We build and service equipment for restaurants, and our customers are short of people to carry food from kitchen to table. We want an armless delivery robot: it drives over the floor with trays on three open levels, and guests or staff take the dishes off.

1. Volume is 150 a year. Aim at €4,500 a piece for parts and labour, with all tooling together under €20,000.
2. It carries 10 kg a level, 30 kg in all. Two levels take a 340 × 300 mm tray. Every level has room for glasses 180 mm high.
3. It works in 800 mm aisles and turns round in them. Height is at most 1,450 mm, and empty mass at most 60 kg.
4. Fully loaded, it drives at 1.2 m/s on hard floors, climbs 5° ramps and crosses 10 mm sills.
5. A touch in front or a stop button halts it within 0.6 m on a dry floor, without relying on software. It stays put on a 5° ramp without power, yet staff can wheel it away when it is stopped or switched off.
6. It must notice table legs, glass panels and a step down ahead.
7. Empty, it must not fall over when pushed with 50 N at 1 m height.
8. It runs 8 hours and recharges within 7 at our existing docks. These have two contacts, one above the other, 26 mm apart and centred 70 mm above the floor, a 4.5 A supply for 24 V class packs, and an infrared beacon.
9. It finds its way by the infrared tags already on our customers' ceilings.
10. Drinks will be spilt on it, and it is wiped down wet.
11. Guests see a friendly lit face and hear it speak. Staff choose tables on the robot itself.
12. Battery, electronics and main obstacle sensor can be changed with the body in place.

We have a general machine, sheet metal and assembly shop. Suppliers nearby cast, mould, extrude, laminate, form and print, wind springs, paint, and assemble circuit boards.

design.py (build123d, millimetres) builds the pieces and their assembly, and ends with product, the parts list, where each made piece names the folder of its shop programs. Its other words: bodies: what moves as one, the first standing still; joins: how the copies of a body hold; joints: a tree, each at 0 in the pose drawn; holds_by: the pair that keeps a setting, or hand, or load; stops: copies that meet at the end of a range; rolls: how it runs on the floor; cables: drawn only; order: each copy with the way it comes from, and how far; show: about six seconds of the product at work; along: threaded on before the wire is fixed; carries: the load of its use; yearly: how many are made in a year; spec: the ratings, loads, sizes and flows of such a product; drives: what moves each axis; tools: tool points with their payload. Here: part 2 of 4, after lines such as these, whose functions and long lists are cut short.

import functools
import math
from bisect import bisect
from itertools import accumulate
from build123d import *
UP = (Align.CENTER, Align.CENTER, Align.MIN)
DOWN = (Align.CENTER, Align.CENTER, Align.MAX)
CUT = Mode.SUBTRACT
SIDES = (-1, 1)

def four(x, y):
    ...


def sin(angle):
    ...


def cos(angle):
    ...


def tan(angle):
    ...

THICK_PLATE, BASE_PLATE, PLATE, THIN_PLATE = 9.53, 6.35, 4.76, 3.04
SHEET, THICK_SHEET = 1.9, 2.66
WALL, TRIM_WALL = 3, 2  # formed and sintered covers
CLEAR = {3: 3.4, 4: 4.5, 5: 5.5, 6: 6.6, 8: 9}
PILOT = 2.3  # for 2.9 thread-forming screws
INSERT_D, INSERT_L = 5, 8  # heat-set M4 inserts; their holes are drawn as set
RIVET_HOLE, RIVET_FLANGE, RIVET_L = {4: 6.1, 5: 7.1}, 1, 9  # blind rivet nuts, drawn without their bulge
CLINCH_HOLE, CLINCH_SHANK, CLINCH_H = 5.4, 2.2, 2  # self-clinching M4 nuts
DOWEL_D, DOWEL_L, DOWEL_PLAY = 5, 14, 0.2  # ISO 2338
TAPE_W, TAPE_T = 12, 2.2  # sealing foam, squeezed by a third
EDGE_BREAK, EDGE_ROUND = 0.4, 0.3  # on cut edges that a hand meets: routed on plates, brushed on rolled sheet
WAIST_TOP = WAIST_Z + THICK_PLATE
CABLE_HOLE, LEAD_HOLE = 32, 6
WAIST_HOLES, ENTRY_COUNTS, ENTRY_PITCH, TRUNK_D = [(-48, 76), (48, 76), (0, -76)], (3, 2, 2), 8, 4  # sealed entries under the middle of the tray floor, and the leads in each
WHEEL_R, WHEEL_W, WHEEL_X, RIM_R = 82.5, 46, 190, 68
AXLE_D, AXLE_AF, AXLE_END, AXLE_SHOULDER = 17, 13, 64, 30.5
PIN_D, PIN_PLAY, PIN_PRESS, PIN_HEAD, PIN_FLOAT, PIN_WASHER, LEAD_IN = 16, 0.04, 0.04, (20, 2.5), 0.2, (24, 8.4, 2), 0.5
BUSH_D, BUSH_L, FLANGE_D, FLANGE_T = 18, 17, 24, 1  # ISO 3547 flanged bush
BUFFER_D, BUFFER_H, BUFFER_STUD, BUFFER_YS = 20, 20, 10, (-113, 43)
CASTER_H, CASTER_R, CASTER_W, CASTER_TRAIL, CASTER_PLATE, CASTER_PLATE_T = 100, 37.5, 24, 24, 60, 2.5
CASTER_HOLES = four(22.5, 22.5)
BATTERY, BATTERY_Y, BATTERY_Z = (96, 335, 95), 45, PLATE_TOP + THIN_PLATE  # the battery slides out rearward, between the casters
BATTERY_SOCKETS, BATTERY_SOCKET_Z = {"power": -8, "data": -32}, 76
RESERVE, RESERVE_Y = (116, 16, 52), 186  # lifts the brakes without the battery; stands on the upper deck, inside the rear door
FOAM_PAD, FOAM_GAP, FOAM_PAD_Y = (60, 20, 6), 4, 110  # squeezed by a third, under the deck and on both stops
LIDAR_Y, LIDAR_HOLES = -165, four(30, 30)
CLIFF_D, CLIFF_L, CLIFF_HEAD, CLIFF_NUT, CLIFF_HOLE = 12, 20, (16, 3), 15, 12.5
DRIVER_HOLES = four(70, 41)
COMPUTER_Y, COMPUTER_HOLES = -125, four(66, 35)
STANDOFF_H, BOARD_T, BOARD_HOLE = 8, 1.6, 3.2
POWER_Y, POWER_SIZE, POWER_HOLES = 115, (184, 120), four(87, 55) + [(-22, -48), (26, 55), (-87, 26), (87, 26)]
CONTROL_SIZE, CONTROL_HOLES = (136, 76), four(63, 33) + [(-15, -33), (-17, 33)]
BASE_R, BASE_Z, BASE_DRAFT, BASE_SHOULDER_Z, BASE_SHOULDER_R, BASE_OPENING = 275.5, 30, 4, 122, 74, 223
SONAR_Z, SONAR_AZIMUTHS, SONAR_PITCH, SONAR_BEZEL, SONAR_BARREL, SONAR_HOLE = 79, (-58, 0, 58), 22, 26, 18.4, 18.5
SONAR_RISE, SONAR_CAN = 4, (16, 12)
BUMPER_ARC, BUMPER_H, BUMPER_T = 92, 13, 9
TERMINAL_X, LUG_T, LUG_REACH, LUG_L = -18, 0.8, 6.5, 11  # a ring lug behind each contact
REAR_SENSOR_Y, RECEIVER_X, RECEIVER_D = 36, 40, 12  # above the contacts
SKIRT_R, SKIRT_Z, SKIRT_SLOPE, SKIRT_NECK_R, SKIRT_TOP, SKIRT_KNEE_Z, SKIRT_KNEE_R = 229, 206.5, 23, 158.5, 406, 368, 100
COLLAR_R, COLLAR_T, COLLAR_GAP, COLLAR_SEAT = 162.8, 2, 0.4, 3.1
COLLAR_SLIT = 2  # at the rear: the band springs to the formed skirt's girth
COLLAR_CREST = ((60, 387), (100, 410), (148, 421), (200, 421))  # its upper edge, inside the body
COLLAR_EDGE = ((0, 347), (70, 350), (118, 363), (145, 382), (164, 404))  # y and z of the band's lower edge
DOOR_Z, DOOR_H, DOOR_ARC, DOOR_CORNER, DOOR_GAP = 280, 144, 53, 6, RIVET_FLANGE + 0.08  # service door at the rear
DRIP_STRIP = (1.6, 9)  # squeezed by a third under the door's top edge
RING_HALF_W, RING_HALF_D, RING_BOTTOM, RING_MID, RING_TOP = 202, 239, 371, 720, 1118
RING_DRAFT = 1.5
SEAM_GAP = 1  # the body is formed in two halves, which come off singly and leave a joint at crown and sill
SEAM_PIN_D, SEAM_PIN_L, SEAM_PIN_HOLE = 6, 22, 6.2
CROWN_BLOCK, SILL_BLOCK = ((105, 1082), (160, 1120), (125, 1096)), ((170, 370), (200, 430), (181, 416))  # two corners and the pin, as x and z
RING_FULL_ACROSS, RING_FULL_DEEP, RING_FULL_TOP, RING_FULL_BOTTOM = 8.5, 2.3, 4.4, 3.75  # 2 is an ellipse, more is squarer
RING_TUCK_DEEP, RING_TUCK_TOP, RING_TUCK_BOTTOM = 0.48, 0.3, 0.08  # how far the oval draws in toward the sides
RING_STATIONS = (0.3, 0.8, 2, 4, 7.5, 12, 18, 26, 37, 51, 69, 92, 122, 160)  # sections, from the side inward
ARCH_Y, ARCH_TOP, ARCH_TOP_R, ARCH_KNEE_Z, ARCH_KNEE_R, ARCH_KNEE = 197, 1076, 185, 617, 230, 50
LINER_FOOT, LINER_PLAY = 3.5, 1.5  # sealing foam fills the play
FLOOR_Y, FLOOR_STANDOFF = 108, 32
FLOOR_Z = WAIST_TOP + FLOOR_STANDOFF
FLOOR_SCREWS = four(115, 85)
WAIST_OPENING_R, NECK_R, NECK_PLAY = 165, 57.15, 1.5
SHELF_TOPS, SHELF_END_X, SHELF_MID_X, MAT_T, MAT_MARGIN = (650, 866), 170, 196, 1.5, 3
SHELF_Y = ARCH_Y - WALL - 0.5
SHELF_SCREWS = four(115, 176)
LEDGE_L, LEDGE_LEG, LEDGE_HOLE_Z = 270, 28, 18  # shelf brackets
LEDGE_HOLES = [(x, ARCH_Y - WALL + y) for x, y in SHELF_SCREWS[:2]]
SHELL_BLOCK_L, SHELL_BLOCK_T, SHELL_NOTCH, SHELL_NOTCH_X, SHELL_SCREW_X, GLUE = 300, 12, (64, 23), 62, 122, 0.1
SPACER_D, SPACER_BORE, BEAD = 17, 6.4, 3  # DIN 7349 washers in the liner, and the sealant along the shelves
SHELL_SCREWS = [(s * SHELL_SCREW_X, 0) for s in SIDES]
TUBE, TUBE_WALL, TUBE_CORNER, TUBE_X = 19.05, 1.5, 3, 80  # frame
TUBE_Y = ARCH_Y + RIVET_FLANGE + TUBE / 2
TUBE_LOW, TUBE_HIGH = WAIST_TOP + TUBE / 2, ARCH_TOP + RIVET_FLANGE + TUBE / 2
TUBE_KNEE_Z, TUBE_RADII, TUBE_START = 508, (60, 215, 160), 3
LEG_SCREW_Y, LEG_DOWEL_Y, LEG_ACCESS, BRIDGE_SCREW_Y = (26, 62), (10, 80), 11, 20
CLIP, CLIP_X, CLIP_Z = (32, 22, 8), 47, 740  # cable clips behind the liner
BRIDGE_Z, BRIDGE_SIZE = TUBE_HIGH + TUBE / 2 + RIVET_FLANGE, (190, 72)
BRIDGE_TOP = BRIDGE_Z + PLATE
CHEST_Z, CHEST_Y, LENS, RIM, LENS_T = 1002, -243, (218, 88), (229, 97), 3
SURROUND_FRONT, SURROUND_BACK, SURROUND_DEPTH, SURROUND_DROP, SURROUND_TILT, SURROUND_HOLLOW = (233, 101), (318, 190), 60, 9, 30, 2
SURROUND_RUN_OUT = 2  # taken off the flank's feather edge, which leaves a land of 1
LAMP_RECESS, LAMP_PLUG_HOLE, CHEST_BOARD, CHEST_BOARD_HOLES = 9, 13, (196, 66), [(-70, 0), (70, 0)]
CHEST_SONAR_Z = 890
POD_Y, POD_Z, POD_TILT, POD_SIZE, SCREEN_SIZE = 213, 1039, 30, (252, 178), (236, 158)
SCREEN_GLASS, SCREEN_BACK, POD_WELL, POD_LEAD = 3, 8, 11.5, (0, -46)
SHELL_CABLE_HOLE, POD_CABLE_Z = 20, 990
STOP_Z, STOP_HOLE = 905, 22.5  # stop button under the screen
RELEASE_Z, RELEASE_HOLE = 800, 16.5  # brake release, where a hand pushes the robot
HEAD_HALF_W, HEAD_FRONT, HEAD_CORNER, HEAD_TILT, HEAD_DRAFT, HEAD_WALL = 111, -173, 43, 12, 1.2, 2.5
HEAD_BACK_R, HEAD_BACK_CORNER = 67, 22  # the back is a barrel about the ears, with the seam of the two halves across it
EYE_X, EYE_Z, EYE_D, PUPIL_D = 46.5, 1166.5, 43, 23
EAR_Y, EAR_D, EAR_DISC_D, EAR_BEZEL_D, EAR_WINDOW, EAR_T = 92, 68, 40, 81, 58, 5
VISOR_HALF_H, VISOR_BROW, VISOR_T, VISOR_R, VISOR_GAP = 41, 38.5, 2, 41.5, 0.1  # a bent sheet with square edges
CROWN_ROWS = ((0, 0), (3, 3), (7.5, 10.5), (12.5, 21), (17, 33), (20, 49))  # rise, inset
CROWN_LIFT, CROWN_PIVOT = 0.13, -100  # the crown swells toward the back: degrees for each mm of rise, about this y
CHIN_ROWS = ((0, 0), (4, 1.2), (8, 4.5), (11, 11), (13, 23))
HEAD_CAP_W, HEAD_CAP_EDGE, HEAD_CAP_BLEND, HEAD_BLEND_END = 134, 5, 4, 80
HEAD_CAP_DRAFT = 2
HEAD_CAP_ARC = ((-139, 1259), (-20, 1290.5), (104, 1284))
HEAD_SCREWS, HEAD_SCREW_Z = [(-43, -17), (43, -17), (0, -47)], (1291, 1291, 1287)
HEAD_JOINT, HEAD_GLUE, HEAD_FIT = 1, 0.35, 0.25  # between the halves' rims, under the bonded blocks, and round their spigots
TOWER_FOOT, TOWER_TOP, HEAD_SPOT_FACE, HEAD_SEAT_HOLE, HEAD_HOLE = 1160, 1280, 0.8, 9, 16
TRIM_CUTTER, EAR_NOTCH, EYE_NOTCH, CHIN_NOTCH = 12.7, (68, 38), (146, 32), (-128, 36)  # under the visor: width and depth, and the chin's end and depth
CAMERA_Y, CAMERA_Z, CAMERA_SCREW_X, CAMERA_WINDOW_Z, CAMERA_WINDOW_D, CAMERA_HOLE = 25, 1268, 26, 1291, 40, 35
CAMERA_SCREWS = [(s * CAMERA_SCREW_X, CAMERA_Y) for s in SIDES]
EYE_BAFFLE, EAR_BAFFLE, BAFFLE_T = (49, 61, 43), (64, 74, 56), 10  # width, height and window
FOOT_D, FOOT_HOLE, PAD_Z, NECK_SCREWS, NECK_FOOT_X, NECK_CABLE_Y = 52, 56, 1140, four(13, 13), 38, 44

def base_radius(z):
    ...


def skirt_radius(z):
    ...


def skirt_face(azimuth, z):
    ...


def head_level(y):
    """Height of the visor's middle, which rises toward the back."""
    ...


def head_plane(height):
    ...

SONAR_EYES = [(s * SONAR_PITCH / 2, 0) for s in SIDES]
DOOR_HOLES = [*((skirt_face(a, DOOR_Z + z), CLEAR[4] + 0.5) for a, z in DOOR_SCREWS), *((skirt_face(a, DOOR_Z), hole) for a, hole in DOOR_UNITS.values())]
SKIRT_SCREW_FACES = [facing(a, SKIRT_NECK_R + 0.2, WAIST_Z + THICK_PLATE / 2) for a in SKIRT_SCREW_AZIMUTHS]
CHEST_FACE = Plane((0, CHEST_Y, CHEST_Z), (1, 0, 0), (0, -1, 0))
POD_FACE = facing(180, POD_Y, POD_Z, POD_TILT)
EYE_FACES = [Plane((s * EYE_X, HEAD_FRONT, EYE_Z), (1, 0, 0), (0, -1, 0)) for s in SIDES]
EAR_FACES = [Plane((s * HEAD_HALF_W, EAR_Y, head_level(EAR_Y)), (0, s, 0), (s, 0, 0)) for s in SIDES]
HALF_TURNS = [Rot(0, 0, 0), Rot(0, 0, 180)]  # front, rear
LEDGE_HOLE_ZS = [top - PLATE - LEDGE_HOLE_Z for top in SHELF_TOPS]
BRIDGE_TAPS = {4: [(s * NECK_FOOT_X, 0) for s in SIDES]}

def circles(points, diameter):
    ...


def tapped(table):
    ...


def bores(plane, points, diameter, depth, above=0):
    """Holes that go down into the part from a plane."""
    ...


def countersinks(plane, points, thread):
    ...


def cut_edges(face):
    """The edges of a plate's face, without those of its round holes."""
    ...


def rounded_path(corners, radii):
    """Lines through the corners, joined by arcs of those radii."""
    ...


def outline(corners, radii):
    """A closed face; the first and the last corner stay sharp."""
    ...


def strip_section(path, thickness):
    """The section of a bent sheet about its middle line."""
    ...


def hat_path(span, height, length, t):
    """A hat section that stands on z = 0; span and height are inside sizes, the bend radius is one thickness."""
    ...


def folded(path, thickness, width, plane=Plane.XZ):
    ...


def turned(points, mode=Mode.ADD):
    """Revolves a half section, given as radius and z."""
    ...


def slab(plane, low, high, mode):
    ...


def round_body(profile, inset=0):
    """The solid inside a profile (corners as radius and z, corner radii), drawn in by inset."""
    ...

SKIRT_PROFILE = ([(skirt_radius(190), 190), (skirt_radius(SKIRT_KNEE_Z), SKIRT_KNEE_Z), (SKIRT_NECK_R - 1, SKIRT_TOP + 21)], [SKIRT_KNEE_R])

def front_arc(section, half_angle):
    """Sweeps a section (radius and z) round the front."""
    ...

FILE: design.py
def on_skirt(gap, thickness, low, high):
    """The section (radius and z) of a layer over the skirt; low and high are measured up its slope from the door's middle."""
    middle = skirt_face(90, DOOR_Z)
    corners = (middle.from_local_coords((0, y, gap + t)) for y, t in ((low, 0), (low, thickness), (high, thickness), (high, 0)))
    return outline([(p.X, p.Z) for p in corners], [0, 0])


def make_service_door():
    """Built at the front, and turned round in the robot."""
    with BuildPart() as part:
        front_arc(on_skirt(DOOR_GAP, SHEET, -DOOR_H / 2, DOOR_H / 2), DOOR_ARC)
        fillet(part.edges().filter_by(lambda e: e.length < 2 * SHEET), DOOR_CORNER)
        fillet([edge for face in part.faces().sort_by(SortBy.AREA)[-2:] for edge in face.edges()], EDGE_ROUND)
        for face, hole in DOOR_HOLES:
            bores(face, [(0, 0)], hole, 1, 5)
    return part.part


def under_collar():
    """What lies below the waist band's lower edge."""
    with BuildPart() as part:
        with BuildSketch(Plane.YZ):
            with BuildLine():
                edge = Spline(*((-y, z) for y, z in COLLAR_EDGE[:0:-1]), *COLLAR_EDGE)
                Polyline(edge @ 1, (220, COLLAR_EDGE[-1][1]), (220, 300), (-220, 300), (-220, COLLAR_EDGE[-1][1]), edge @ 0)
            make_face()
        extrude(amount=220, both=True)
    return part.part


def make_waist_band():
    step = (COLLAR_T + COLLAR_GAP) / cos(SKIRT_SLOPE)
    outside = ([(skirt_radius(330) + step, 330), (COLLAR_R, SKIRT_Z + (SKIRT_R + step - COLLAR_R) / tan(SKIRT_SLOPE)), (COLLAR_R - 3, 450)], [SKIRT_KNEE_R - 2])
    with BuildPart() as part:
        add(round_body(outside))
        add(round_body(SKIRT_PROFILE, -COLLAR_GAP), mode=CUT)
        add(under_collar(), mode=CUT)
        with BuildSketch(Plane.YZ):
            Polygon(*COLLAR_CREST, (200, 460), (-200, 460), *((-y, z) for y, z in COLLAR_CREST[::-1]), align=None)
        extrude(amount=200, both=True, mode=CUT)
        with Locations((0, COLLAR_R, SKIRT_TOP)):
            Box(COLLAR_SLIT, 60, 60, mode=CUT)
        for face in SKIRT_SCREW_FACES:  # seats for the skirt's screws, inside the body
            with Locations(face):
                Cylinder(5, COLLAR_SEAT, align=UP)
            bores(face.offset(COLLAR_SEAT), [(0, 0)], 7, 0, 2)
            bores(face, [(0, 0)], CLEAR[3], 1, COLLAR_SEAT)
        add(round_body(SKIRT_PROFILE, -0.03), mode=CUT)
    return part.part


# ---------------------------------------------------------------- ring body

def ring_oval(x, upper):
    """Half depth, height from the middle, and fullness of the body's oval section at x."""
    left = max(1 - abs(x / RING_HALF_W) ** RING_FULL_ACROSS, 1e-9)
    depth = RING_HALF_D * left ** RING_TUCK_DEEP
    if upper:
        return depth, (RING_TOP - RING_MID) * left ** RING_TUCK_TOP, RING_FULL_TOP
    return depth, (RING_MID - RING_BOTTOM) * left ** RING_TUCK_BOTTOM, RING_FULL_BOTTOM


def ring_point(x, turn):
    depth, height, full = ring_oval(x, turn > 0)
    y = depth * abs(cos(turn)) ** (2 / RING_FULL_DEEP)
    lean = y * tan(RING_DRAFT)
    return Vector(x * (1 - lean / RING_HALF_W), -y, RING_MID + math.copysign((height - lean) * abs(sin(turn)) ** (2 / full), turn))


def ring_level(x, y, z):
    """Below 1 inside the body's skin, above 1 outside."""
    lean = abs(y) * tan(RING_DRAFT)
    depth, height, full = ring_oval(x / (1 - lean / RING_HALF_W), z > RING_MID)
    return abs(y / depth) ** RING_FULL_DEEP + abs((z - RING_MID) / (height - lean)) ** full


def ring_normal(point):
    return Vector(*(ring_level(*(point + d)) - ring_level(*(point - d)) for d in ((0.01, 0, 0), (0, 0.01, 0), (0, 0, 0.01)))).normalized()


def ring_skin(start, way):
    """Where a line from inside the body meets its skin."""
    near, far = 0, 400
    for _ in range(30):
        middle = (near + far) / 2
        near, far = (middle, far) if ring_level(*(Vector(start) + Vector(way) * middle)) < 1 else (near, middle)
    return Vector(start) + Vector(way) * near


def ring_side(y, z):
    return ring_skin((0, y, z), (1, 0, 0)).X


@functools.cache
def ring_half(wall=0.0):
    """The front half of the body as one smooth solid, drawn in by wall."""
    xs = [s - RING_HALF_W for s in RING_STATIONS]
    xs += [0] + [-x for x in xs[::-1]]
    sections = []
    for x in xs:
        fine = [ring_point(x, k / 10) for k in range(-900, 901)]
        run = [0, *accumulate((b - a).length for a, b in zip(fine, fine[1:]))]
        spots = [(min(bisect(run, s), len(run) - 1) - 1, s) for s in (run[-1] * k / 36 for k in range(37))]
        row = [fine[i] + (fine[i + 1] - fine[i]) * ((s - run[i]) / (run[i + 1] - run[i])) for i, s in spots]
        row = [p - (Vector(math.copysign(1, x), 0, 0) if x in (xs[0], xs[-1]) else ring_normal(p)) * wall for p in row]
        row[0], row[-1] = (Vector(p.X, 0, p.Z) for p in (row[0], row[-1]))
        sections.append(Wire([Edge.make_spline(row, parameters=list(range(37))), Edge.make_line(row[-1], row[0])]))
    return Solid.make_loft(sections)


def arch_corners(grow, foot):
    """Corners and radii of one side of the tray opening, from its foot to its crown; grow is measured outward from the liner's back."""
    knee = (ARCH_KNEE_R + grow) * tan(ARCH_KNEE / 2)
    y, z = ARCH_Y + grow, ARCH_KNEE_Z - knee
    return [(y - (knee + foot) * sin(ARCH_KNEE), z - (knee + foot) * cos(ARCH_KNEE)), (y, z), (y, ARCH_TOP + grow)], [ARCH_KNEE_R + grow, ARCH_TOP_R + grow]


def opening_outline():
    """The side opening: the arch with play round the liner, closed under the tray floor."""
    sill = FLOOR_Z - LINER_PLAY
    foot = (ARCH_KNEE_Z - (ARCH_KNEE_R + LINER_PLAY) * sin(ARCH_KNEE) - sill) / cos(ARCH_KNEE)
    corners, radii = arch_corners(LINER_PLAY, foot)
    return outline([(-20, sill), *corners, (-20, corners[-1][1])], [6.5, *radii])


@functools.cache
def shell_half():
    with BuildPart() as part:
        add(ring_half())
        add(ring_half(WALL), mode=CUT)
        with Locations((0, 0, RING_MID)):
            Box(900, SEAM_GAP, 900, mode=CUT)
        with BuildSketch(Plane((0, 0, 0), (0, -1, 0), (-1, 0, 0))):
            add(opening_outline())
        extrude(amount=RING_HALF_W + 10, both=True, mode=CUT)
        bores(Plane.XY.offset(FLOOR_Z - 5), [(0, 0)], 2 * WAIST_OPENING_R, 80)
        bores(Plane.XY.offset(RING_TOP + 5), [(0, 0)], 2 * (NECK_R + NECK_PLAY), 25)
    return part.part


def shell_face(z):
    point = ring_skin((0, 0, z), (0, -1, 0))
    return Plane(point, (1, 0, 0), ring_normal(point))


def make_front_shell():
    with BuildPart() as part:
        add(shell_half())
        bores(shell_face(CHEST_SONAR_Z), SONAR_EYES, SONAR_HOLE, 6, 2)
        bores(shell_face(CHEST_Z), [(0, 0)], SHELL_CABLE_HOLE, 6, 2)  # lamp lead
    return part.part


def make_rear_shell():
    """Formed on the front shell's tool, and turned round in the robot."""
    with BuildPart() as part:
        add(shell_half())
        bores(shell_face(POD_CABLE_Z), [(0, 0)], SHELL_CABLE_HOLE, 6, 2)  # screen lead
        bores(shell_face(STOP_Z), [(0, 0)], STOP_HOLE, 6, 2)
        bores(shell_face(RELEASE_Z), [(0, 0)], RELEASE_HOLE, 6, 2)
    return part.part


def liner_path(grow=-WALL / 2):
    corners, radii = arch_corners(grow, LINER_FOOT)
    return rounded_path([(-y, z) for y, z in corners] + corners[::-1], radii + radii[::-1])


def liner_edge():
    """The liner's side edge, as x and z: it follows the body's skin."""
    knee = [(ARCH_Y - ARCH_KNEE_R * (1 - cos(a)), ARCH_KNEE_Z - ARCH_KNEE_R * sin(a)) for a in (ARCH_KNEE + 3, 38, 22, 0)]
    crown = [(ARCH_Y - ARCH_TOP_R * (1 - cos(a)), ARCH_TOP - ARCH_TOP_R * (1 - sin(a))) for a in (0, 40)]
    edge = [(round(ring_side(y, z), 1), z) for y, z in knee + crown]
    return [*edge, (edge[-1][0], ARCH_TOP + 5)]


def make_liner():
    edge = liner_edge()
    with BuildPart() as part:
        folded(liner_path(), WALL, 2 * RING_HALF_W, Plane.YZ)
        with BuildSketch(Plane.XZ):
            Polygon(*edge, *((-x, z) for x, z in edge[::-1]), align=None)
        extrude(amount=RING_HALF_D, both=True, mode=Mode.INTERSECT)
        for x, size in ((TUBE_X, SPACER_D + 0.2), (SHELL_SCREW_X, CLEAR[6])):
            bores(Plane.XZ, [(s * x, z) for s in SIDES for z in LEDGE_HOLE_ZS], size, RING_HALF_D, RING_HALF_D)
    return part.part


def make_opening_seal():
    """Foam tape along the liner's back, on which the shells' cut edges lie."""
    edge = [(x - 1, z) for x, z in liner_edge()]
    with BuildPart() as part:
        folded(liner_path(TAPE_T / 2), TAPE_T, 2 * RING_HALF_W, Plane.YZ)
        with BuildSketch(Plane.XZ):
            Polygon(*edge, *((x - TAPE_W, z) for x, z in edge[::-1]), align=None)
        extrude(amount=RING_HALF_D, both=True, mode=Mode.INTERSECT)
    return part.part


def tray_outline(half_y, edge):
    """A tray level: straight at the walls, bowed outward at both openings. edge: x from the wall to the middle."""
    ys = [half_y * k / (len(edge) - 1) for k in range(1 - len(edge), len(edge))]
    with BuildSketch(mode=Mode.PRIVATE) as sketch:
        with BuildLine():
            for s in SIDES:
                points = [(s * x, y) for x, y in zip([*edge, *edge[-2::-1]], ys)]
                ThreePointArc(*points) if len(points) == 3 else Spline(*points)
                Line((-edge[0], s * half_y), (edge[0], s * half_y))
        make_face()
    return sketch.sketch


def floor_outline(half_y, inset=0):
    return tray_outline(half_y, [round(ring_side(half_y * k / 3, FLOOR_Z), 1) - inset for k in (3, 2, 1, 0)])


def make_tray_floor():
    with BuildPart() as part:
        with BuildSketch():
            add(floor_outline(FLOOR_Y))
        extrude(amount=THIN_PLATE)
        chamfer(part.edges().filter_by(Plane.XY), EDGE_BREAK)
        countersinks(Plane.XY.offset(THIN_PLATE), FLOOR_SCREWS, 3)
    return part.part


def make_sill_seal():
    """Foam tape under the tray floor's side edge, which lies on the shells' sill."""
    with BuildPart() as part:
        with BuildSketch():
            add(floor_outline(FLOOR_Y + 4, 0.5))
            add(floor_outline(FLOOR_Y + 5, 0.5 + TAPE_W), mode=CUT)
            Rectangle(RING_HALF_W, 2 * RING_HALF_D, align=(Align.MAX, Align.CENTER), mode=CUT)
        extrude(amount=-TAPE_T)
    return part.part


def make_floor_joint():
    """A wedge seal on the tray floor's edge, squeezed by the liner's foot; it lifts out with the floor."""
    foot = liner_path()[-1]
    across, end = (foot % 1).cross(Vector(0, 0, WALL / 2)), foot @ 1 - (foot % 1) * 0.6
    with BuildPart() as part:
        with BuildSketch(Plane.YZ):
            Polygon((FLOOR_Y, FLOOR_Z + THIN_PLATE), (FLOOR_Y, FLOOR_Z), end - across, end + across, align=None)
        extrude(amount=ring_side(FLOOR_Y, FLOOR_Z) - 1, both=True)
    return part.part


def make_shelf_joint():
    """A bead of sealant between a shelf and the liner, so that spills leave by the open sides."""
    gap = ARCH_Y - WALL - SHELF_Y
    with BuildPart() as part:
        with BuildSketch(Plane.YZ):
            Polygon((0, 0), (gap, 0), (gap, PLATE), (BEAD, PLATE), (0, PLATE + BEAD), align=None)
        extrude(amount=SHELF_END_X - 1, both=True)
    return part.part


def make_shelf():
    with BuildPart() as part:
        with BuildSketch():
            add(tray_outline(SHELF_Y, [SHELF_END_X, SHELF_MID_X]))
            tapped({4: SHELF_SCREWS})
        extrude(amount=PLATE)
        chamfer([edge for face in part.faces().filter_by(Plane.XY) for edge in cut_edges(face)], EDGE_BREAK)
    return part.part


def make_shelf_mat():
    with BuildPart() as part:
        with BuildSketch():
            add(tray_outline(SHELF_Y - MAT_MARGIN, [SHELF_END_X - MAT_MARGIN, SHELF_MID_X - MAT_MARGIN]))
        extrude(amount=MAT_T)
    return part.part


def shelf_bracket_path():
    h = SHEET / 2
    return rounded_path([(LEDGE_LEG, -h), (h, -h), (h, -LEDGE_LEG)], [3 * h])


def make_shelf_bracket():
    with BuildPart() as part:
        folded(shelf_bracket_path(), SHEET, LEDGE_L, Plane.YZ)
        bores(Plane.XY, LEDGE_HOLES, CLEAR[4] + 0.5, SHEET)
        # wide holes under flanged screws: the shelf and the shells are set before they are tightened
        bores(Plane.XZ, [(s * TUBE_X, -LEDGE_HOLE_Z) for s in SIDES], CLEAR[5] + 1.5, SHEET)
        bores(Plane.XZ, [(s * SHELL_SCREW_X, -LEDGE_HOLE_Z) for s in SIDES], CLEAR[4] + 1.5, SHEET)
    return part.part


def shell_section(plane):
    """The room inside the front shell at a plane, in that plane's coordinates."""
    return plane.to_local_coords(ring_half(WALL).intersect(Face.make_rect(2400, 2400, plane)).faces()[0])


def make_shell_block():
    """A rib that is bonded across a shell, to a gauge from the seam; it bears on the liner's back at y = 0, and is notched for uprights and leads."""
    narrowest = LEDGE_HOLE_ZS[0] - SHELL_BLOCK_T / 2
    with BuildPart() as part:
        with BuildSketch():
            add(Pos(0, ARCH_Y + GLUE / 2) * shell_section(Plane.XY.offset(narrowest)))
            Rectangle(SHELL_BLOCK_L, 100, align=(Align.CENTER, Align.MAX), mode=Mode.INTERSECT)
            with Locations(*((s * SHELL_NOTCH_X, 0) for s in SIDES)):
                RectangleRounded(SHELL_NOTCH[0], 2 * SHELL_NOTCH[1], 4, mode=CUT)
        extrude(amount=SHELL_BLOCK_T)
        bores(Plane((0, 0, SHELL_BLOCK_T / 2), (1, 0, 0), (0, 1, 0)), SHELL_SCREWS, INSERT_D, INSERT_L + 4)
    return part.part


def seam_block(low, high, pin):
    """Bonded inside a shell at its seam; a pin in the front shell's block enters the rear shell's."""
    with BuildPart() as part:
        with BuildSketch():
            add(Pos(-GLUE, math.copysign(GLUE, RING_MID - pin[1])) * shell_section(Plane.XZ.offset(SEAM_GAP / 2 + SHELL_BLOCK_T)))
            with Locations(low):
                Rectangle(high[0] - low[0], high[1] - low[1], align=(Align.MIN, Align.MIN), mode=Mode.INTERSECT)
            circles([pin], SEAM_PIN_HOLE)
        extrude(amount=SHELL_BLOCK_T)
    return part.part


def make_crown_block():
    return seam_block(*CROWN_BLOCK)


def make_sill_block():
    return seam_block(*SILL_BLOCK)


def upright_path():
    """Middle line as y and z: a foot on the waist plate, up the wall, and over the crown."""
    return rounded_path([(TUBE_START, TUBE_LOW), (TUBE_Y - (TUBE_KNEE_Z - TUBE_LOW), TUBE_LOW), (TUBE_Y, TUBE_KNEE_Z), (TUBE_Y, TUBE_HIGH), (TUBE_START, TUBE_HIGH)], TUBE_RADII)


def make_upright():
    with BuildPart() as part:
        with BuildSketch(Plane((0, TUBE_START, TUBE_LOW), (1, 0, 0), (0, 1, 0))):
            RectangleRounded(TUBE, TUBE, TUBE_CORNER)
            RectangleRounded(TUBE - 2 * TUBE_WALL, TUBE - 2 * TUBE_WALL, TUBE_CORNER - TUBE_WALL, mode=CUT)
        sweep(path=Plane.YZ * Wire(upright_path()))
        bores(Plane.XY.offset(TUBE_LOW + TUBE / 2), [(0, y) for y in LEG_SCREW_Y], CLEAR[6], TUBE)
        bores(Plane.XY.offset(TUBE_LOW + TUBE / 2), [(0, y) for y in LEG_SCREW_Y], LEG_ACCESS, 4)  # the heads pass, and bear on the lower wall
        bores(Plane.XY.offset(WAIST_TOP), [(0, y) for y in LEG_DOWEL_Y], DOWEL_D + DOWEL_PLAY, 0, 4)
        bores(Plane.XY.offset(TUBE_HIGH + TUBE / 2), [(0, BRIDGE_SCREW_Y)], RIVET_HOLE[5], 4)
        bores(Plane.XZ.offset(TUBE / 2 - TUBE_Y), [(0, z) for z in LEDGE_HOLE_ZS], RIVET_HOLE[5], 4)
    return part.part

def make_top_bridge():
    with BuildPart() as part:
        with BuildSketch():
            RectangleRounded(*BRIDGE_SIZE, 8)
            circles(four(TUBE_X, BRIDGE_SCREW_Y), CLEAR[5])
            tapped(BRIDGE_TAPS)
        extrude(amount=PLATE)
    return part.part


def surround_body(wall):
    """Its flank is a little hollow, and so runs out into the body."""
    with BuildPart() as part:
        for share, hollow in ((0, 0), (0.5, SURROUND_HOLLOW), (1, 0)):
            plane = Plane((0, CHEST_Y + share * SURROUND_DEPTH, CHEST_Z - share * SURROUND_DROP), (1, 0, 0), (0, -cos(share * SURROUND_TILT), sin(share * SURROUND_TILT)))
            with BuildSketch(plane.offset(-wall)):
                SlotOverall(*(front + share * (back - front) - 2 * (wall + hollow) for front, back in zip(SURROUND_FRONT, SURROUND_BACK)))
        loft()
        with BuildSketch(CHEST_FACE.offset(1)):
            SlotOverall(LENS[0] - 8 + 2 * wall, LENS[1] - 8 + 2 * wall)
        extrude(amount=-LAMP_RECESS - 1 - wall, mode=CUT)
    return part.part


def make_chest_surround():
    tray = CHEST_FACE.offset(-LAMP_RECESS)
    with BuildPart() as part:
        add(surround_body(0))
        add(surround_body(TRIM_WALL), mode=CUT)
        with Locations(*(tray.location * Pos(x, y, -1) for x, y in CHEST_BOARD_HOLES)):
            Cylinder(3, 7, align=DOWN)
        bores(tray, CHEST_BOARD_HOLES, PILOT, 9)
        bores(tray, [(0, 0)], LAMP_PLUG_HOLE, 4)
        add(ring_half(-0.1), mode=CUT)
        seat, = (face for face in part.faces().filter_by(GeomType.BSPLINE) if face.inner_wires())
        chamfer(seat.outer_wire().edges(), SURROUND_RUN_OUT)
    return part.part


def make_chest_lens():
    with BuildPart() as part:
        with BuildSketch():
            SlotOverall(*LENS)
        extrude(amount=LENS_T)
    return part.part


def make_chest_rim():
    with BuildPart() as part:
        with BuildSketch():
            SlotOverall(*RIM)
            SlotOverall(LENS[0] + 0.3, LENS[1] + 0.3, mode=CUT)
        extrude(amount=LENS_T)
    return part.part


def pod_body(wall):
    """The pod with the screen's seat and well, under its face at z = 0, drawn in by wall."""
    with BuildPart() as part:
        with BuildSketch(Plane.XY.offset(-wall)):
            RectangleRounded(POD_SIZE[0] - 2 * wall, POD_SIZE[1] - 2 * wall, 12 - wall)
        extrude(amount=-90, taper=-1.5)
        fillet(part.faces().sort_by(Axis.Z)[-1].edges(), 3.5 - wall)
        for grow, radius, depth in ((0.9, 6, SCREEN_GLASS), (-14, 3, POD_WELL)):
            with BuildSketch():
                RectangleRounded(SCREEN_SIZE[0] + grow + 2 * wall, SCREEN_SIZE[1] + grow + 2 * wall, radius + wall)
            extrude(amount=-depth - wall, mode=CUT)
    return part.part


def body_under_pod():
    return (HALF_TURNS[1] * POD_FACE.location).inverse() * ring_half(-0.1)


def make_screen_pod():
    with BuildPart() as part:
        add(pod_body(0))
        add(pod_body(TRIM_WALL), mode=CUT)
        bores(Plane.XY.offset(-POD_WELL), [POD_LEAD], SHELL_CABLE_HOLE, 4)
        add(body_under_pod(), mode=CUT)
    return part.part


# ---------------------------------------------------------------- neck and head

def neck_bracket_path():
    return hat_path(48, PAD_Z - BRIDGE_TOP - THICK_SHEET, 2 * NECK_FOOT_X + 16, THICK_SHEET)


def make_neck_bracket():
    with BuildPart() as part:
        folded(neck_bracket_path(), THICK_SHEET, 44)
        bores(Plane.XY.offset(THICK_SHEET), BRIDGE_TAPS[4], CLEAR[4], THICK_SHEET)
        bores(Plane.XY.offset(PAD_Z - BRIDGE_TOP), NECK_SCREWS, CLINCH_HOLE, THICK_SHEET)
    return part.part


HEAD_UNDERSIDE = -VISOR_HALF_H - CHIN_ROWS[-1][0]
HEAD_SEAM, SEAM_EAR_Y = head_plane(0), EAR_Y / cos(HEAD_TILT)  # both halves are built on their seam, from which they are drawn


def make_neck():
    with BuildPart() as part:
        with Locations((0, 0, BRIDGE_TOP)):
            Cylinder(NECK_R, 80, align=UP)
            Cylinder(NECK_R - WALL, 80, align=UP, mode=CUT)
        slab(head_plane(HEAD_UNDERSIDE), 0, 100, CUT)
    return part.part


def head_section(way, row, shift, wall):
    """The head's outline at a row (height from the seam, inset); shift leads from there to the wall's inside."""
    height, inset, _ = row + shift
    lean = sin(HEAD_TILT) * (shift.X if way > 0 else VISOR_HALF_H - height)  # the lower half's front stands square to the seam, behind the visor
    x, front = HEAD_HALF_W - inset, (HEAD_FRONT + inset) / cos(HEAD_TILT) - lean
    rear = SEAM_EAR_Y + math.sqrt((HEAD_BACK_R - wall) ** 2 - height ** 2) - way * height * sin(HEAD_TILT)
    nose, back = HEAD_CORNER + way * row.Y / 3 - shift.Y, HEAD_BACK_CORNER - shift.Y
    edges = rounded_path([(0, front), (x, front), (x, rear), (-x, rear), (-x, front), (0, front)], [nose, back, back, nose])
    lift = Pos(0, CROWN_PIVOT) * Rot(CROWN_LIFT * max(way * row.X - VISOR_HALF_H, 0), 0, 0) * Pos(0, -CROWN_PIVOT)
    return head_plane(way * height) * lift * Face(Wire([Edge.make_line(edges[-1] @ 0, edges[0] @ 1), *edges[1:-1]]))


def head_half(way, wall=0):
    """The solid head above (1) or below (-1) the seam, drawn in by wall."""
    side = [Vector(h, h * tan(HEAD_DRAFT)) for h in (VISOR_HALF_H * k / 3 for k in range(4))]
    rows = side + [side[-1] + row for row in (CROWN_ROWS if way > 0 else CHIN_ROWS)[1:]]
    runs = [Vector(1, 0), *((b - a).normalized() for a, b in zip(rows, rows[1:])), Vector(0, 1)]
    shifts = [Vector(0, wall), *(Vector(-(a + b).Y, (a + b).X) * wall / (1 + a.dot(b)) for a, b in zip(runs[1:], runs[2:]))]
    sections = [head_section(way, row, shift, wall) for row, shift in zip(rows, shifts)]
    with BuildPart() as part:
        loft(sections[:len(side)])
        loft(sections[len(side) - 1:])
    return part.part


def ear_notches():
    width, depth = EAR_NOTCH
    with BuildSketch(Plane.YZ) as notch:
        with Locations((SEAM_EAR_Y, 0)):
            RectangleRounded(width, 2 * depth, (width - TRIM_CUTTER) / 2)
    extrude(notch.sketch, HEAD_HALF_W + 1, both=True, mode=CUT)


def boss(points, z, diameter, length):
    """Bosses whose free end lies at z; a positive length runs up from there."""
    with Locations(*((x, y, z) for x, y in points)):
        Cylinder(diameter / 2, abs(length), align=UP if length > 0 else DOWN)


def head_floor(y):
    """The place on the head's underside at y."""
    return Vector(0, y, head_level(y) + HEAD_UNDERSIDE)


def make_head_bottom():
    with BuildPart() as part:
        add(HEAD_SEAM.to_local_coords(head_half(-1)))
        add(HEAD_SEAM.to_local_coords(head_half(-1, HEAD_WALL)), mode=CUT)
        ear_notches()
        with Locations((0, CHIN_NOTCH[0], -CHIN_NOTCH[1])):
            Box(3 * HEAD_HALF_W, 80, 80, align=(Align.CENTER, Align.MAX, Align.MIN), mode=CUT)
        for y, size in ((0, FOOT_HOLE), (NECK_CABLE_Y, HEAD_HOLE)):  # inside the neck
            bores(Plane(HEAD_SEAM.to_local_coords(head_floor(y))), [(0, 0)], size, 1, 5)
    return part.part


def make_head_foot():
    """Stands level on the neck bracket, centres the head's floor and draws it down onto the neck, and carries the standoffs."""
    floor = head_plane(HEAD_UNDERSIDE + HEAD_WALL + HEAD_GLUE)
    with BuildPart() as part:
        with Locations(floor):
            Cylinder(NECK_R, WALL + 1, align=UP)
        with Locations(head_plane(HEAD_UNDERSIDE)):
            Cylinder((FOOT_HOLE - HEAD_FIT) / 2, WALL + 1, align=UP)
        with Locations((0, 0, PAD_Z)):
            Cylinder(FOOT_D / 2, TOWER_FOOT - PAD_Z + 2, align=UP)
        for x, y in HEAD_SCREWS:
            boss([(x, y)], TOWER_FOOT, 10, head_floor(y).Z + HEAD_WALL + 2 - TOWER_FOOT)
        bores(Plane.XY.offset(TOWER_FOOT), HEAD_SCREWS, INSERT_D, INSERT_L + 1)
        bores(Plane.XY.offset(PAD_Z + WALL), [(0, 0)], FOOT_D - 2 * WALL, 0, 30)
        bores(Plane.XY.offset(PAD_Z + WALL), NECK_SCREWS, CLEAR[4], WALL)
        bores(Plane(head_floor(NECK_CABLE_Y)), [(0, 0)], HEAD_HOLE, 0, 10)
    return part.part


def cap_prism(wall):
    (front, high), _, (rear, _) = HEAD_CAP_ARC
    low = head_level(front) + VISOR_HALF_H
    flare = (high - low) * tan(HEAD_CAP_DRAFT) - wall
    with BuildSketch(Plane.XY.offset(low)) as plan:
        with Locations((0, front - flare)):
            RectangleRounded(HEAD_CAP_W + 2 * flare, rear - front, HEAD_CAP_EDGE + 4 - wall, align=(Align.CENTER, Align.MIN))
    extrude(plan.sketch, 90, taper=HEAD_CAP_DRAFT)


def cap_roof(inset):
    """Keeps what lies under the cap's arched roof."""
    arc = Edge.make_three_point_arc(*HEAD_CAP_ARC)
    with BuildSketch(Plane.YZ) as side:
        with Locations(arc.arc_center):
            Circle(arc.radius - inset)
    extrude(side.sketch, HEAD_CAP_W, both=True, mode=Mode.INTERSECT)


def head_cap(wall):
    """The raised cap on the crown."""
    with BuildPart() as part:
        cap_prism(wall)
        cap_roof(wall)
        fillet(max(part.faces().filter_by(GeomType.CYLINDER), key=lambda f: f.area).edges(), HEAD_CAP_EDGE - wall)
        slab(head_plane(VISOR_HALF_H + 4 - wall), 0, 100, Mode.INTERSECT)
    return part.part


def cap_blend(wall):
    """The blend round the cap's foot; it runs out where the cap sinks into the crown."""
    end = Plane.XZ.offset(-HEAD_BLEND_END)
    with BuildPart() as part:
        cap_prism(wall)
        slab(head_plane(VISOR_HALF_H + 4 - wall), 0, 100, Mode.INTERSECT)
        split(bisect_by=end)
        add(head_half(1, wall).split(end))
        fillet([e for e in part.edges(Select.NEW) if e.center().Y < HEAD_BLEND_END - 1], HEAD_CAP_BLEND + wall)
        cap_roof(HEAD_CAP_EDGE + wall / 3)
    return part.part


def crown(wall):
    """The solid upper head on its seam, drawn in by wall."""
    return HEAD_SEAM.to_local_coords(head_half(1, wall) + head_cap(wall) + cap_blend(wall + 0.1))


def roof_holes():
    """The holes of the screws' seats and of the camera's window, each as a level plane and a size."""
    holes = [((*place, z), HEAD_SEAT_HOLE) for place, z in zip(HEAD_SCREWS, HEAD_SCREW_Z)] + [((0, CAMERA_Y, CAMERA_WINDOW_Z), CAMERA_WINDOW_D + 0.5)]
    return [(Plane(HEAD_SEAM.location.inverse() * Pos(at)), size) for at, size in holes]


def make_head_top():
    with BuildPart() as part:
        add(crown(0))
        add(crown(HEAD_WALL), mode=CUT)
        slab(Plane.XY, -1, HEAD_JOINT, CUT)
        ear_notches()
        with Locations((0, HEAD_FRONT, 0)):  # for the eyes' lamps
            Box(EYE_NOTCH[0], 40, 2 * EYE_NOTCH[1], mode=CUT)
        for plane, size in roof_holes():
            bores(plane, [(0, 0)], size, 6, 4)
    return part.part


def make_cap_block():
    """Bonded under the cap's roof; its seats for the screws and for the camera's window stand in the roof's holes."""
    with BuildPart() as part:
        with BuildSketch(Plane.XY.offset(TOWER_TOP)):
            Polygon(HEAD_SCREWS[0], HEAD_SCREWS[2], HEAD_SCREWS[1], *CAMERA_SCREWS[::-1], align=None)
            offset(amount=6)
            with Locations((0, CAMERA_Y)):
                Circle(CAMERA_WINDOW_D / 2 + 3)
        extrude(amount=15)
        cap_roof(HEAD_WALL + HEAD_GLUE)
        for place, z in zip(HEAD_SCREWS, HEAD_SCREW_Z):
            boss([place], TOWER_TOP, HEAD_SEAT_HOLE - HEAD_FIT, z - HEAD_SPOT_FACE - TOWER_TOP)
        boss([(0, CAMERA_Y)], TOWER_TOP, CAMERA_WINDOW_D, CAMERA_WINDOW_Z - TOWER_TOP)
        boss(CAMERA_SCREWS, CAMERA_Z, 6, TOWER_TOP - CAMERA_Z)
        bores(Plane.XY.offset(TOWER_TOP), HEAD_SCREWS, CLEAR[4], 0, 15)
        bores(Plane.XY.offset(TOWER_TOP), [(0, CAMERA_Y)], CAMERA_HOLE, 0, 15)
        bores(Plane.XY.offset(CAMERA_Z), CAMERA_SCREWS, PILOT, 0, 12)
    return part.part


def lamp_screws(baffle):
    return [(0, s * (baffle[1] + baffle[2]) / 4) for s in SIDES]


def lamp_plate(baffle, thickness, window, hole):
    with BuildPart() as part:
        with BuildSketch():
            SlotOverall(baffle[1], baffle[0], rotation=90)
            if window:
                Circle(baffle[2] / 2, mode=CUT)
            circles(lamp_screws(baffle), hole)
        extrude(amount=thickness)
    return part.part


def make_eye_baffle():
    return lamp_plate(EYE_BAFFLE, BAFFLE_T, True, PILOT)


def make_ear_baffle():
    return lamp_plate(EAR_BAFFLE, BAFFLE_T, True, PILOT)


def visor_path():
    x, y = HEAD_HALF_W + VISOR_GAP + VISOR_T / 2, HEAD_FRONT - VISOR_GAP - VISOR_T / 2
    rear = EAR_Y + VISOR_HALF_H + 2
    return rounded_path([(-x, rear), (-x, y), (x, y), (x, rear)], [VISOR_R + VISOR_T / 2] * 2)


def make_visor():
    front, ear = HEAD_FRONT - 10, (EAR_Y, head_level(EAR_Y))
    with BuildPart() as part:
        with BuildSketch(Plane.XY.offset(EYE_Z - 60)):
            add(strip_section(visor_path(), VISOR_T))
        extrude(amount=200)
        with BuildSketch(Plane.YZ):
            Polygon(*((y, head_level(y) + h) for y, h in ((front, -VISOR_HALF_H), (EAR_Y, -VISOR_HALF_H), (EAR_Y, VISOR_HALF_H), (front, VISOR_BROW))), align=None)
            with Locations(ear):
                Circle(VISOR_HALF_H + 0.3)
        extrude(amount=HEAD_HALF_W + 10, both=True, mode=Mode.INTERSECT)
        for face in EYE_FACES:
            bores(face, [(0, 0)], EYE_D + 0.2, 1, 4)
        for face in EAR_FACES:
            bores(face, [(0, 0)], EAR_WINDOW, 1, 4)
    return part.part


def washer(outside, inside, thickness):
    with BuildPart() as part:
        with BuildSketch():
            Circle(outside / 2)
            if inside:
                Circle(inside / 2, mode=CUT)
        extrude(amount=thickness)
    return part.part


def make_eye_ring():
    return washer(EYE_D, PUPIL_D + 0.2, VISOR_T)


def make_pupil():
    return washer(PUPIL_D, 0, VISOR_T)


def make_ear_ring():
    return washer(EAR_D, EAR_DISC_D + 0.2, EAR_T)


def make_ear_disc():
    return washer(EAR_DISC_D, 0, EAR_T)


def make_ear_bezel():
    return washer(EAR_BEZEL_D, EAR_D + 0.2, LENS_T)


def make_camera_window():
    return washer(CAMERA_WINDOW_D, 0, VISOR_T)


# ---------------------------------------------------------------- circuit boards

def board(size, radius, holes):
    with BuildPart() as part:
        with BuildSketch():
            RectangleRounded(*size, radius)
            circles(holes, BOARD_HOLE)
        extrude(amount=BOARD_T)
    return part.part


def make_power_board():
    return board(POWER_SIZE, 3, POWER_HOLES)


def make_controller_board():
    return board(CONTROL_SIZE, 3, CONTROL_HOLES)


def make_chest_board():
    return board(CHEST_BOARD, 30, CHEST_BOARD_HOLES)


def make_eye_board():
    return lamp_plate(EYE_BAFFLE, BOARD_T, False, BOARD_HOLE)


def make_ear_board():
    return lamp_plate(EAR_BAFFLE, BOARD_T, False, BOARD_HOLE)


# ---------------------------------------------------------------- bought units

def ring(inner, outer, low, high):
    turned([(inner, low), (outer, low), (outer, high), (inner, high)])


def make_hub_stator():
    """Axle, web and 27-tooth lamination stack; the axle points to -z."""
    with BuildPart() as part:
        with BuildSketch():
            Circle(40)
            Circle(34, mode=CUT)
            with PolarLocations(49.5, 27):
                Rectangle(21, 6)
        extrude(amount=12, both=True)
        ring(4, 35, -2, 2)
        ring(4, AXLE_D / 2, -AXLE_END, 20)
        with Locations(*((0, s * (AXLE_AF / 2 + 3), -AXLE_SHOULDER) for s in SIDES)):
            Box(20, 6, 40, align=DOWN, mode=CUT)
    return part.part


def make_hub_winding():
    with BuildPart() as part:
        with BuildSketch():
            Circle(57)
            Circle(42, mode=CUT)
        extrude(amount=16, both=True)
        with PolarLocations(49.5, 27):
            Box(21, 6, 24, mode=CUT)
    return part.part


def make_hub_encoder():
    with BuildPart() as part:
        ring(AXLE_D / 2, 28, 2, 7)
    return part.part


def make_hub_brake():
    """Coil, springs and pressure plate: the brake shuts when its coil loses power."""
    with BuildPart() as part:
        turned([(AXLE_D / 2, -2), (33, -2), (33, -15.5), (22, -15.5), (22, -9.5), (AXLE_D / 2, -9.5)])
    return part.part


def make_hub_brake_disc():
    with BuildPart() as part:
        ring(22, 33, -18, -16)
    return part.part


def make_hub_rotor():
    h = WHEEL_W / 2
    with BuildPart() as part:
        turned([(0, h), (24, h), (28, h - 2), (RIM_R, h - 2), (RIM_R, 2 - h), (28, 2 - h), (24, -h), (9, -h), (9, -20), (17.5, -20), (17.5, -10), (21, -10), (21, -18), (64, -18),
                (64, 18), (21, 18), (21, 10), (17.5, 10), (17.5, 20), (12, 20), (12, 21), (0, 21)])
    return part.part


def make_hub_magnets():
    with BuildPart() as part:
        ring(60.8, 64, -13, 13)
    return part.part


def make_hub_bearing():
    with BuildPart() as part:
        ring(AXLE_D / 2 + 0.02, 17.5, -5, 5)  # size 6003, sealed
    return part.part


def make_tyre():
    with BuildPart() as part:
        ring(RIM_R, WHEEL_R, 1 - WHEEL_W / 2, WHEEL_W / 2 - 1)
        fillet(part.edges().filter_by(GeomType.CIRCLE).group_by(SortBy.RADIUS)[-1], 8)
    return part.part


def make_caster_plate():
    with BuildPart() as part:
        with BuildSketch():
            RectangleRounded(CASTER_PLATE, CASTER_PLATE, 7)
            circles(CASTER_HOLES, CLEAR[6])
        extrude(amount=-CASTER_PLATE_T)
        turned([(0, -2), (20, -2), (20, -7), (5, -7), (5, -13.1), (9, -13.1), (9, -15), (0, -15)])
    return part.part


def make_caster_fork():
    axle = (CASTER_TRAIL, CASTER_R - CASTER_H)
    with BuildPart() as part:
        with BuildSketch(Plane.YZ):
            Polygon((-14, -12), (axle[0] - 7, axle[1] - 3), (axle[0] + 7, axle[1] - 3), (20, -22), (14, -12), align=None)
            with Locations(axle):
                Circle(7.7)
        extrude(amount=CASTER_W / 2 + 2.8, both=True)
        with Locations((0, 0, -10)):
            Box(CASTER_W + 0.6, 80, 80, align=DOWN, mode=CUT)
        ring(5.05, 21, -13, -7.05)
        with Locations((0, *axle)):
            Cylinder(4, CASTER_W + 9, rotation=(0, 90, 0))
    return part.part


def make_caster_wheel():
    with BuildPart() as part:
        ring(4.05, CASTER_R, -CASTER_W / 2, CASTER_W / 2)
        fillet(part.edges().filter_by(GeomType.CIRCLE).group_by(SortBy.RADIUS)[-1], 5)
    return part.part


def make_buffer():
    with BuildPart() as part:
        Cylinder(BUFFER_D / 2, BUFFER_H, align=UP)
        Cylinder(3, BUFFER_STUD, align=DOWN)
    return part.part


def make_pivot_bush():
    with BuildPart() as part:
        turned([(PIN_D / 2, FLANGE_T), (FLANGE_D / 2, FLANGE_T), (FLANGE_D / 2, 0), (BUSH_D / 2, 0), (BUSH_D / 2, FLANGE_T - BUSH_L), (PIN_D / 2, FLANGE_T - BUSH_L)])
    return part.part


def foam_pad(width):
    with BuildPart() as part:
        Box(width, *FOAM_PAD[1:], align=DOWN)
    return part.part


def make_drip_strip():
    with BuildPart() as part:
        front_arc(on_skirt(DOOR_GAP - DRIP_STRIP[0], DRIP_STRIP[0], DOOR_H / 2 - 1 - DRIP_STRIP[1], DOOR_H / 2 - 1), DOOR_ARC - 1.5)
    return part.part


def make_cable_clip():
    width, height, length = CLIP
    with BuildPart() as part:
        with BuildSketch(Plane.XZ):
            with Locations((0, height / 2)):
                RectangleRounded(width, height, 3)
                RectangleRounded(width - 3, height - 3, 1.5, mode=CUT)
        extrude(amount=length / 2, both=True)
    return part.part


def grommet(plate, leads=()):
    """Open, or shut round leads at those places."""
    r = CABLE_HOLE / 2
    bore = 0 if leads else r - 2
    with BuildPart() as part:
        turned([(bore, 1.5), (r + 2.5, 1.5), (r + 2.5, 0), (r, 0), (r, -plate), (r + 0.8, -plate), (r - 0.8, -plate - 3), (bore, -plate - 3)])
        if leads:
            bores(Plane.XY, leads, TRUNK_D, plate + 3, 1.5)
    return part.part


def sockets(*places):
    """Keyed sockets on a unit, each as middle and size."""
    for middle, size in places:
        with Locations(middle):
            Box(*size)


def make_battery():
    with BuildPart() as part:
        Box(*BATTERY, align=UP)
        fillet(part.edges(), 4)
        sockets(*(((x, BATTERY[1] / 2 + 3, BATTERY_SOCKET_Z), (width, 8, 8)) for x, width in zip(BATTERY_SOCKETS.values(), (16, 10))))
        with BuildSketch(Plane.XY.offset(BATTERY[2] / 2)):  # pull handle
            with Locations((0, BATTERY[1] / 2)):
                RectangleRounded(70, 30, 6)
                RectangleRounded(64, 24, 3, mode=CUT)
        extrude(amount=6)
    return part.part


def make_reserve_battery():
    with BuildPart() as part:
        Box(*RESERVE, align=UP)
        fillet(part.edges().filter_by(Axis.Z), 4)
    return part.part


def make_motor_driver():
    with BuildPart() as part:
        with BuildSketch():
            RectangleRounded(150, 97, 3)
            circles(DRIVER_HOLES, CLEAR[4])
        extrude(amount=3)
        Box(128, 97, 31, align=UP)
        with Locations((0, 0, 31)):
            with GridLocations(0, 9, 1, 9):
                Box(110, 5, 5, align=DOWN, mode=CUT)
        sockets(*(((s * 67, -25, 22), (8, 20, 10)) for s in SIDES), ((-30, -51, 15), (18, 8, 10)), ((-5, -51, 15), (12, 8, 8)), ((15, -51, 15), (8, 8, 8)))
    return part.part


def make_computer():
    with BuildPart() as part:
        with BuildSketch():
            RectangleRounded(144, 100, 3)
            circles(COMPUTER_HOLES, CLEAR[4])
        extrude(amount=2)
        Box(118, 106, 40, align=UP)
        with Locations((0, 0, 40)):
            with GridLocations(8, 0, 13, 1):
                Box(4.5, 106, 8, align=DOWN, mode=CUT)
        sockets(*(((x, 54, 20), (13, 4, 7)) for x in (-45, 0, 24, 45)), ((60, 18, 20), (4, 13, 7)))
    return part.part


def make_lidar():
    with BuildPart() as part:
        with BuildSketch():
            RectangleRounded(77, 77, 10)
        extrude(amount=20)
        Cylinder(36, 39, align=UP)
        fillet(part.faces().sort_by(Axis.Z)[-1].edges(), 3)
        bores(Plane.XY, LIDAR_HOLES, 3, 0, 7)
        sockets(((20, 40, 12), (12, 5, 7)))
    return part.part


def make_sonar():
    with BuildPart() as part:
        for eye in SONAR_EYES:
            with Locations(eye):
                Cylinder(SONAR_BEZEL / 2, SONAR_RISE - 1.5, align=UP)
                Cylinder(SONAR_BARREL / 2, 15, align=DOWN)
            with Locations((*eye, SONAR_RISE - 1.5)):
                Cone(SONAR_BEZEL / 2, SONAR_BEZEL / 2 - 2.5, 1.5, align=UP)
        with BuildSketch(Plane.XY.offset(1)):
            with Locations(*SONAR_EYES):
                Circle(SONAR_CAN[0] / 2)
                Circle(SONAR_CAN[1] / 2, mode=CUT)
        extrude(amount=SONAR_RISE, mode=CUT)
    return part.part


def make_sonar_can():
    """Stands proud of the bezel, round the black mesh."""
    with BuildPart() as part:
        ring(SONAR_CAN[1] / 2, SONAR_CAN[0] / 2, 0, SONAR_RISE + 1)
        fillet(part.faces().sort_by(Axis.Z)[-1].edges(), 0.6)
    return part.part


def make_dock_receiver():
    r = RECEIVER_D / 2
    with BuildPart() as part:
        turned([(0, -15), (r, -15), (r, 0), (r + 1.5, 0), (r + 1.5, 2), (r - 2, 2), (r - 3, 3.5), (0, 4)])
    return part.part


def make_cliff_sensor():
    """Looks along +z."""
    r, (head, height) = CLIFF_D / 2, CLIFF_HEAD
    with BuildPart() as part:
        turned([(0, -CLIFF_L), (r, -CLIFF_L), (r, 0), (head / 2, 0), (head / 2, height), (r - 1, height), (r - 1, height - 1), (0, height - 1)])
    return part.part


def make_contact_lug():
    """A ring terminal whose barrel is bent up square."""
    with BuildPart() as part:
        with BuildSketch():
            Circle(4)
            Rectangle(LUG_REACH, 3.6, align=(Align.MIN, Align.CENTER))
            Circle(2.15, mode=CUT)
        extrude(amount=LUG_T)
        with Locations((LUG_REACH, 0)):
            Cylinder(2, LUG_L, align=UP)
    return part.part


def make_safety_edge():
    low, high = BASE_Z, BASE_Z + BUMPER_H
    with BuildPart() as part:
        front_arc(outline([(base_radius(low), low), (BASE_R + BUMPER_T, low), (BASE_R + BUMPER_T, high), (base_radius(high), high)], [4, 5]), BUMPER_ARC - 0.1)
    return part.part


def make_speaker():
    with BuildPart() as part:
        turned([(0, -9), (10, -10), (33, -1), (35, 0), (39, 0), (39, -3), (35, -3), (20, -15), (20, -27), (0, -27)])
    return part.part


def make_stop_button():
    with BuildPart() as part:
        turned([(0, -28), (10, -28), (10, -16), (11, -16), (11, 0), (14.5, 0), (14.5, 7), (9, 7), (9, 12), (20, 12), (20, 18), (14, 22), (0, 23)])  # 22 mm panel device, IEC 60947-5-1
    return part.part


def make_release_button():
    """Lies flush in its collar, so that brushing past doesn't press it."""
    with BuildPart() as part:
        turned([(0, -24), (7, -24), (7, -14), (8, -14), (8, 0), (10, 0), (10, 3), (7, 3), (7, 2), (6.5, 2), (6.5, 2.5), (0, 2.5)])  # 16 mm panel device, IEC 60947-5-1
    return part.part


def make_main_switch():
    with BuildPart() as part:
        turned([(0, -24), (9, -24), (9, -12), (10, -12), (10, 0), (12, 0), (12, 2), (0, 2)])
        with Locations(Pos(0, 0, 2) * Rot(10, 0, 0)):
            Cylinder(8, 5)
    return part.part


def make_charge_socket():
    with BuildPart() as part:
        turned([(0, -16), (6.5, -16), (6.5, -9), (8, -9), (8, 0), (9.5, 0), (9.5, 2), (8, 2), (8, 7), (6.3, 7), (6.3, -2), (0, -2)])  # GX16
    return part.part


def panel_nut(thread, across):
    with BuildPart() as part:
        with BuildSketch():
            RegularPolygon(across / 2, 6, major_radius=False, rotation=30)
            Circle(thread / 2, mode=CUT)
        extrude(amount=-4)
    return part.part


def make_screen():
    with BuildPart() as part:
        with BuildSketch():
            RectangleRounded(*SCREEN_SIZE, 6)
        extrude(amount=SCREEN_GLASS)
        Box(SCREEN_SIZE[0] - 18, SCREEN_SIZE[1] - 18, SCREEN_BACK, align=DOWN)
    return part.part


def make_camera():
    with BuildPart() as part:
        with BuildSketch():
            RectangleRounded(2 * CAMERA_SCREW_X + 8, 32, 2)
            circles([(s * CAMERA_SCREW_X, 0) for s in SIDES], 3.2)
        extrude(amount=-BOARD_T)
        Box(16, 16, 8, align=UP)
        top = CAMERA_WINDOW_Z - CAMERA_Z - 0.2
        Cylinder(7, top, align=UP)  # M12 lens; its hood keeps the window's glare out
        ring(7, CAMERA_HOLE / 2 - 1, top - 6, top - 6 + BOARD_T)
        with Locations((0, 0, top - 5)):
            with PolarLocations(12, 8):
                Cylinder(2.5, 4, align=UP)  # infrared LEDs, which light the ceiling's tags
        sockets(((0, 8, -4), (10, 5, 6)))
    return part.part


def screw(kind, d, length):
    heads = {"button": {3: (5.7, 1.65), 4: (7.6, 2.2), 5: (9.5, 2.75), 6: (10.5, 3.3), 8: (14, 4.4)}, "flanged": {4: (9.4, 2.2), 5: (11.8, 2.75)},
             "cap": {4: (7, 4), 6: (10, 6)}, "sunk": {3: (6.72, 1.86), 4: (8.96, 2.48)}, "tapping": {2.9: (5.5, 2.4)}}
    head, height = heads[kind][d]
    r, big = d / 2, head / 2
    tip = [(0, -length), (0.3, -length), (r, 2.3 - length)] if kind == "tapping" else [(0, -length), (r - 0.1 * d, -length), (r, 0.1 * d - length)]
    top = {"sunk": [(r, -height), (big, 0), (0, 0)], "cap": [(r, 0), (big, 0), (big, height - 0.5), (big - 0.5, height), (0, height)],
           "flanged": [(r, 0), (big, 0), (big, 0.2 * d), (0.75 * big, 0.2 * d), (0.6 * big, 0.75 * height), (0.36 * big, height), (0, height)]}.get(kind)
    with BuildPart() as part:
        turned(tip + (top or [(r, 0), (big, 0), (big, 0.2 * height), (0.8 * big, 0.65 * height), (0.42 * big, height), (0, height)]))
        with BuildSketch(Plane.XY.offset(0 if kind == "sunk" else height)):
            RegularPolygon(0.31 * d, 6, major_radius=False)
        extrude(amount=-0.55 * height, mode=CUT)
    return part.part


def pin(diameter, length, nose=(0.5, 0.5)):
    """Stands on z = 0; nose: how far its upper end draws in, and over what length."""
    r = diameter / 2
    with BuildPart() as part:
        turned([(0, 0), (r - 0.5, 0), (r, 0.5), (r, length - nose[1]), (r - nose[0], length), (0, length)])
    return part.part


def make_insert():
    with BuildPart() as part:
        ring(2, INSERT_D / 2, -INSERT_L, 0)
    return part.part


def rivet_nut(thread):
    r, body = thread / 2, RIVET_HOLE[thread] / 2
    with BuildPart() as part:
        turned([(r, RIVET_FLANGE), (r + 2.5, RIVET_FLANGE), (r + 2.5, 0), (body, 0), (body, -RIVET_L), (r, -RIVET_L)])
    return part.part


def make_clinch_nut():
    with BuildPart() as part:
        turned([(2, CLINCH_H), (3.95, CLINCH_H), (3.95, 0), (CLINCH_HOLE / 2, 0), (CLINCH_HOLE / 2, -CLINCH_SHANK), (2, -CLINCH_SHANK)])
    return part.part


def standoff(thread, height, stud, across, tapped, depth):
    with BuildPart() as part:
        with BuildSketch():
            RegularPolygon(across / 2, 6, major_radius=False)
        extrude(amount=height)
        Cylinder(thread / 2, stud, align=DOWN)
        bores(Plane.XY.offset(height), [(0, 0)], tapped, depth)
    return part.part


# ---------------------------------------------------------------- places of the copies

def level(points, z):
    return [Pos(x, y, z) for x, y in points]


def beneath(points, z):
    return [Pos(x, y, z) * Rot(180, 0, 0) for x, y in points]


def on(planes, points=((0, 0),), z=0):
    return [(p.location if isinstance(p, Plane) else p) * Pos(x, y, z) for p in planes for x, y in points]


def turned_over(x, y, thickness):
    """A caster's bracket, which lies on its back on the -x side."""
    return Pos(x, y, CASTER_H + thickness / 2) * Rot(0, 180 * (x < 0), 0) * Pos(0, 0, -thickness / 2)


WHEELS = [Plane((s * WHEEL_X, 0, WHEEL_R), (0, 1, 0), (s, 0, 0)).location for s in SIDES]
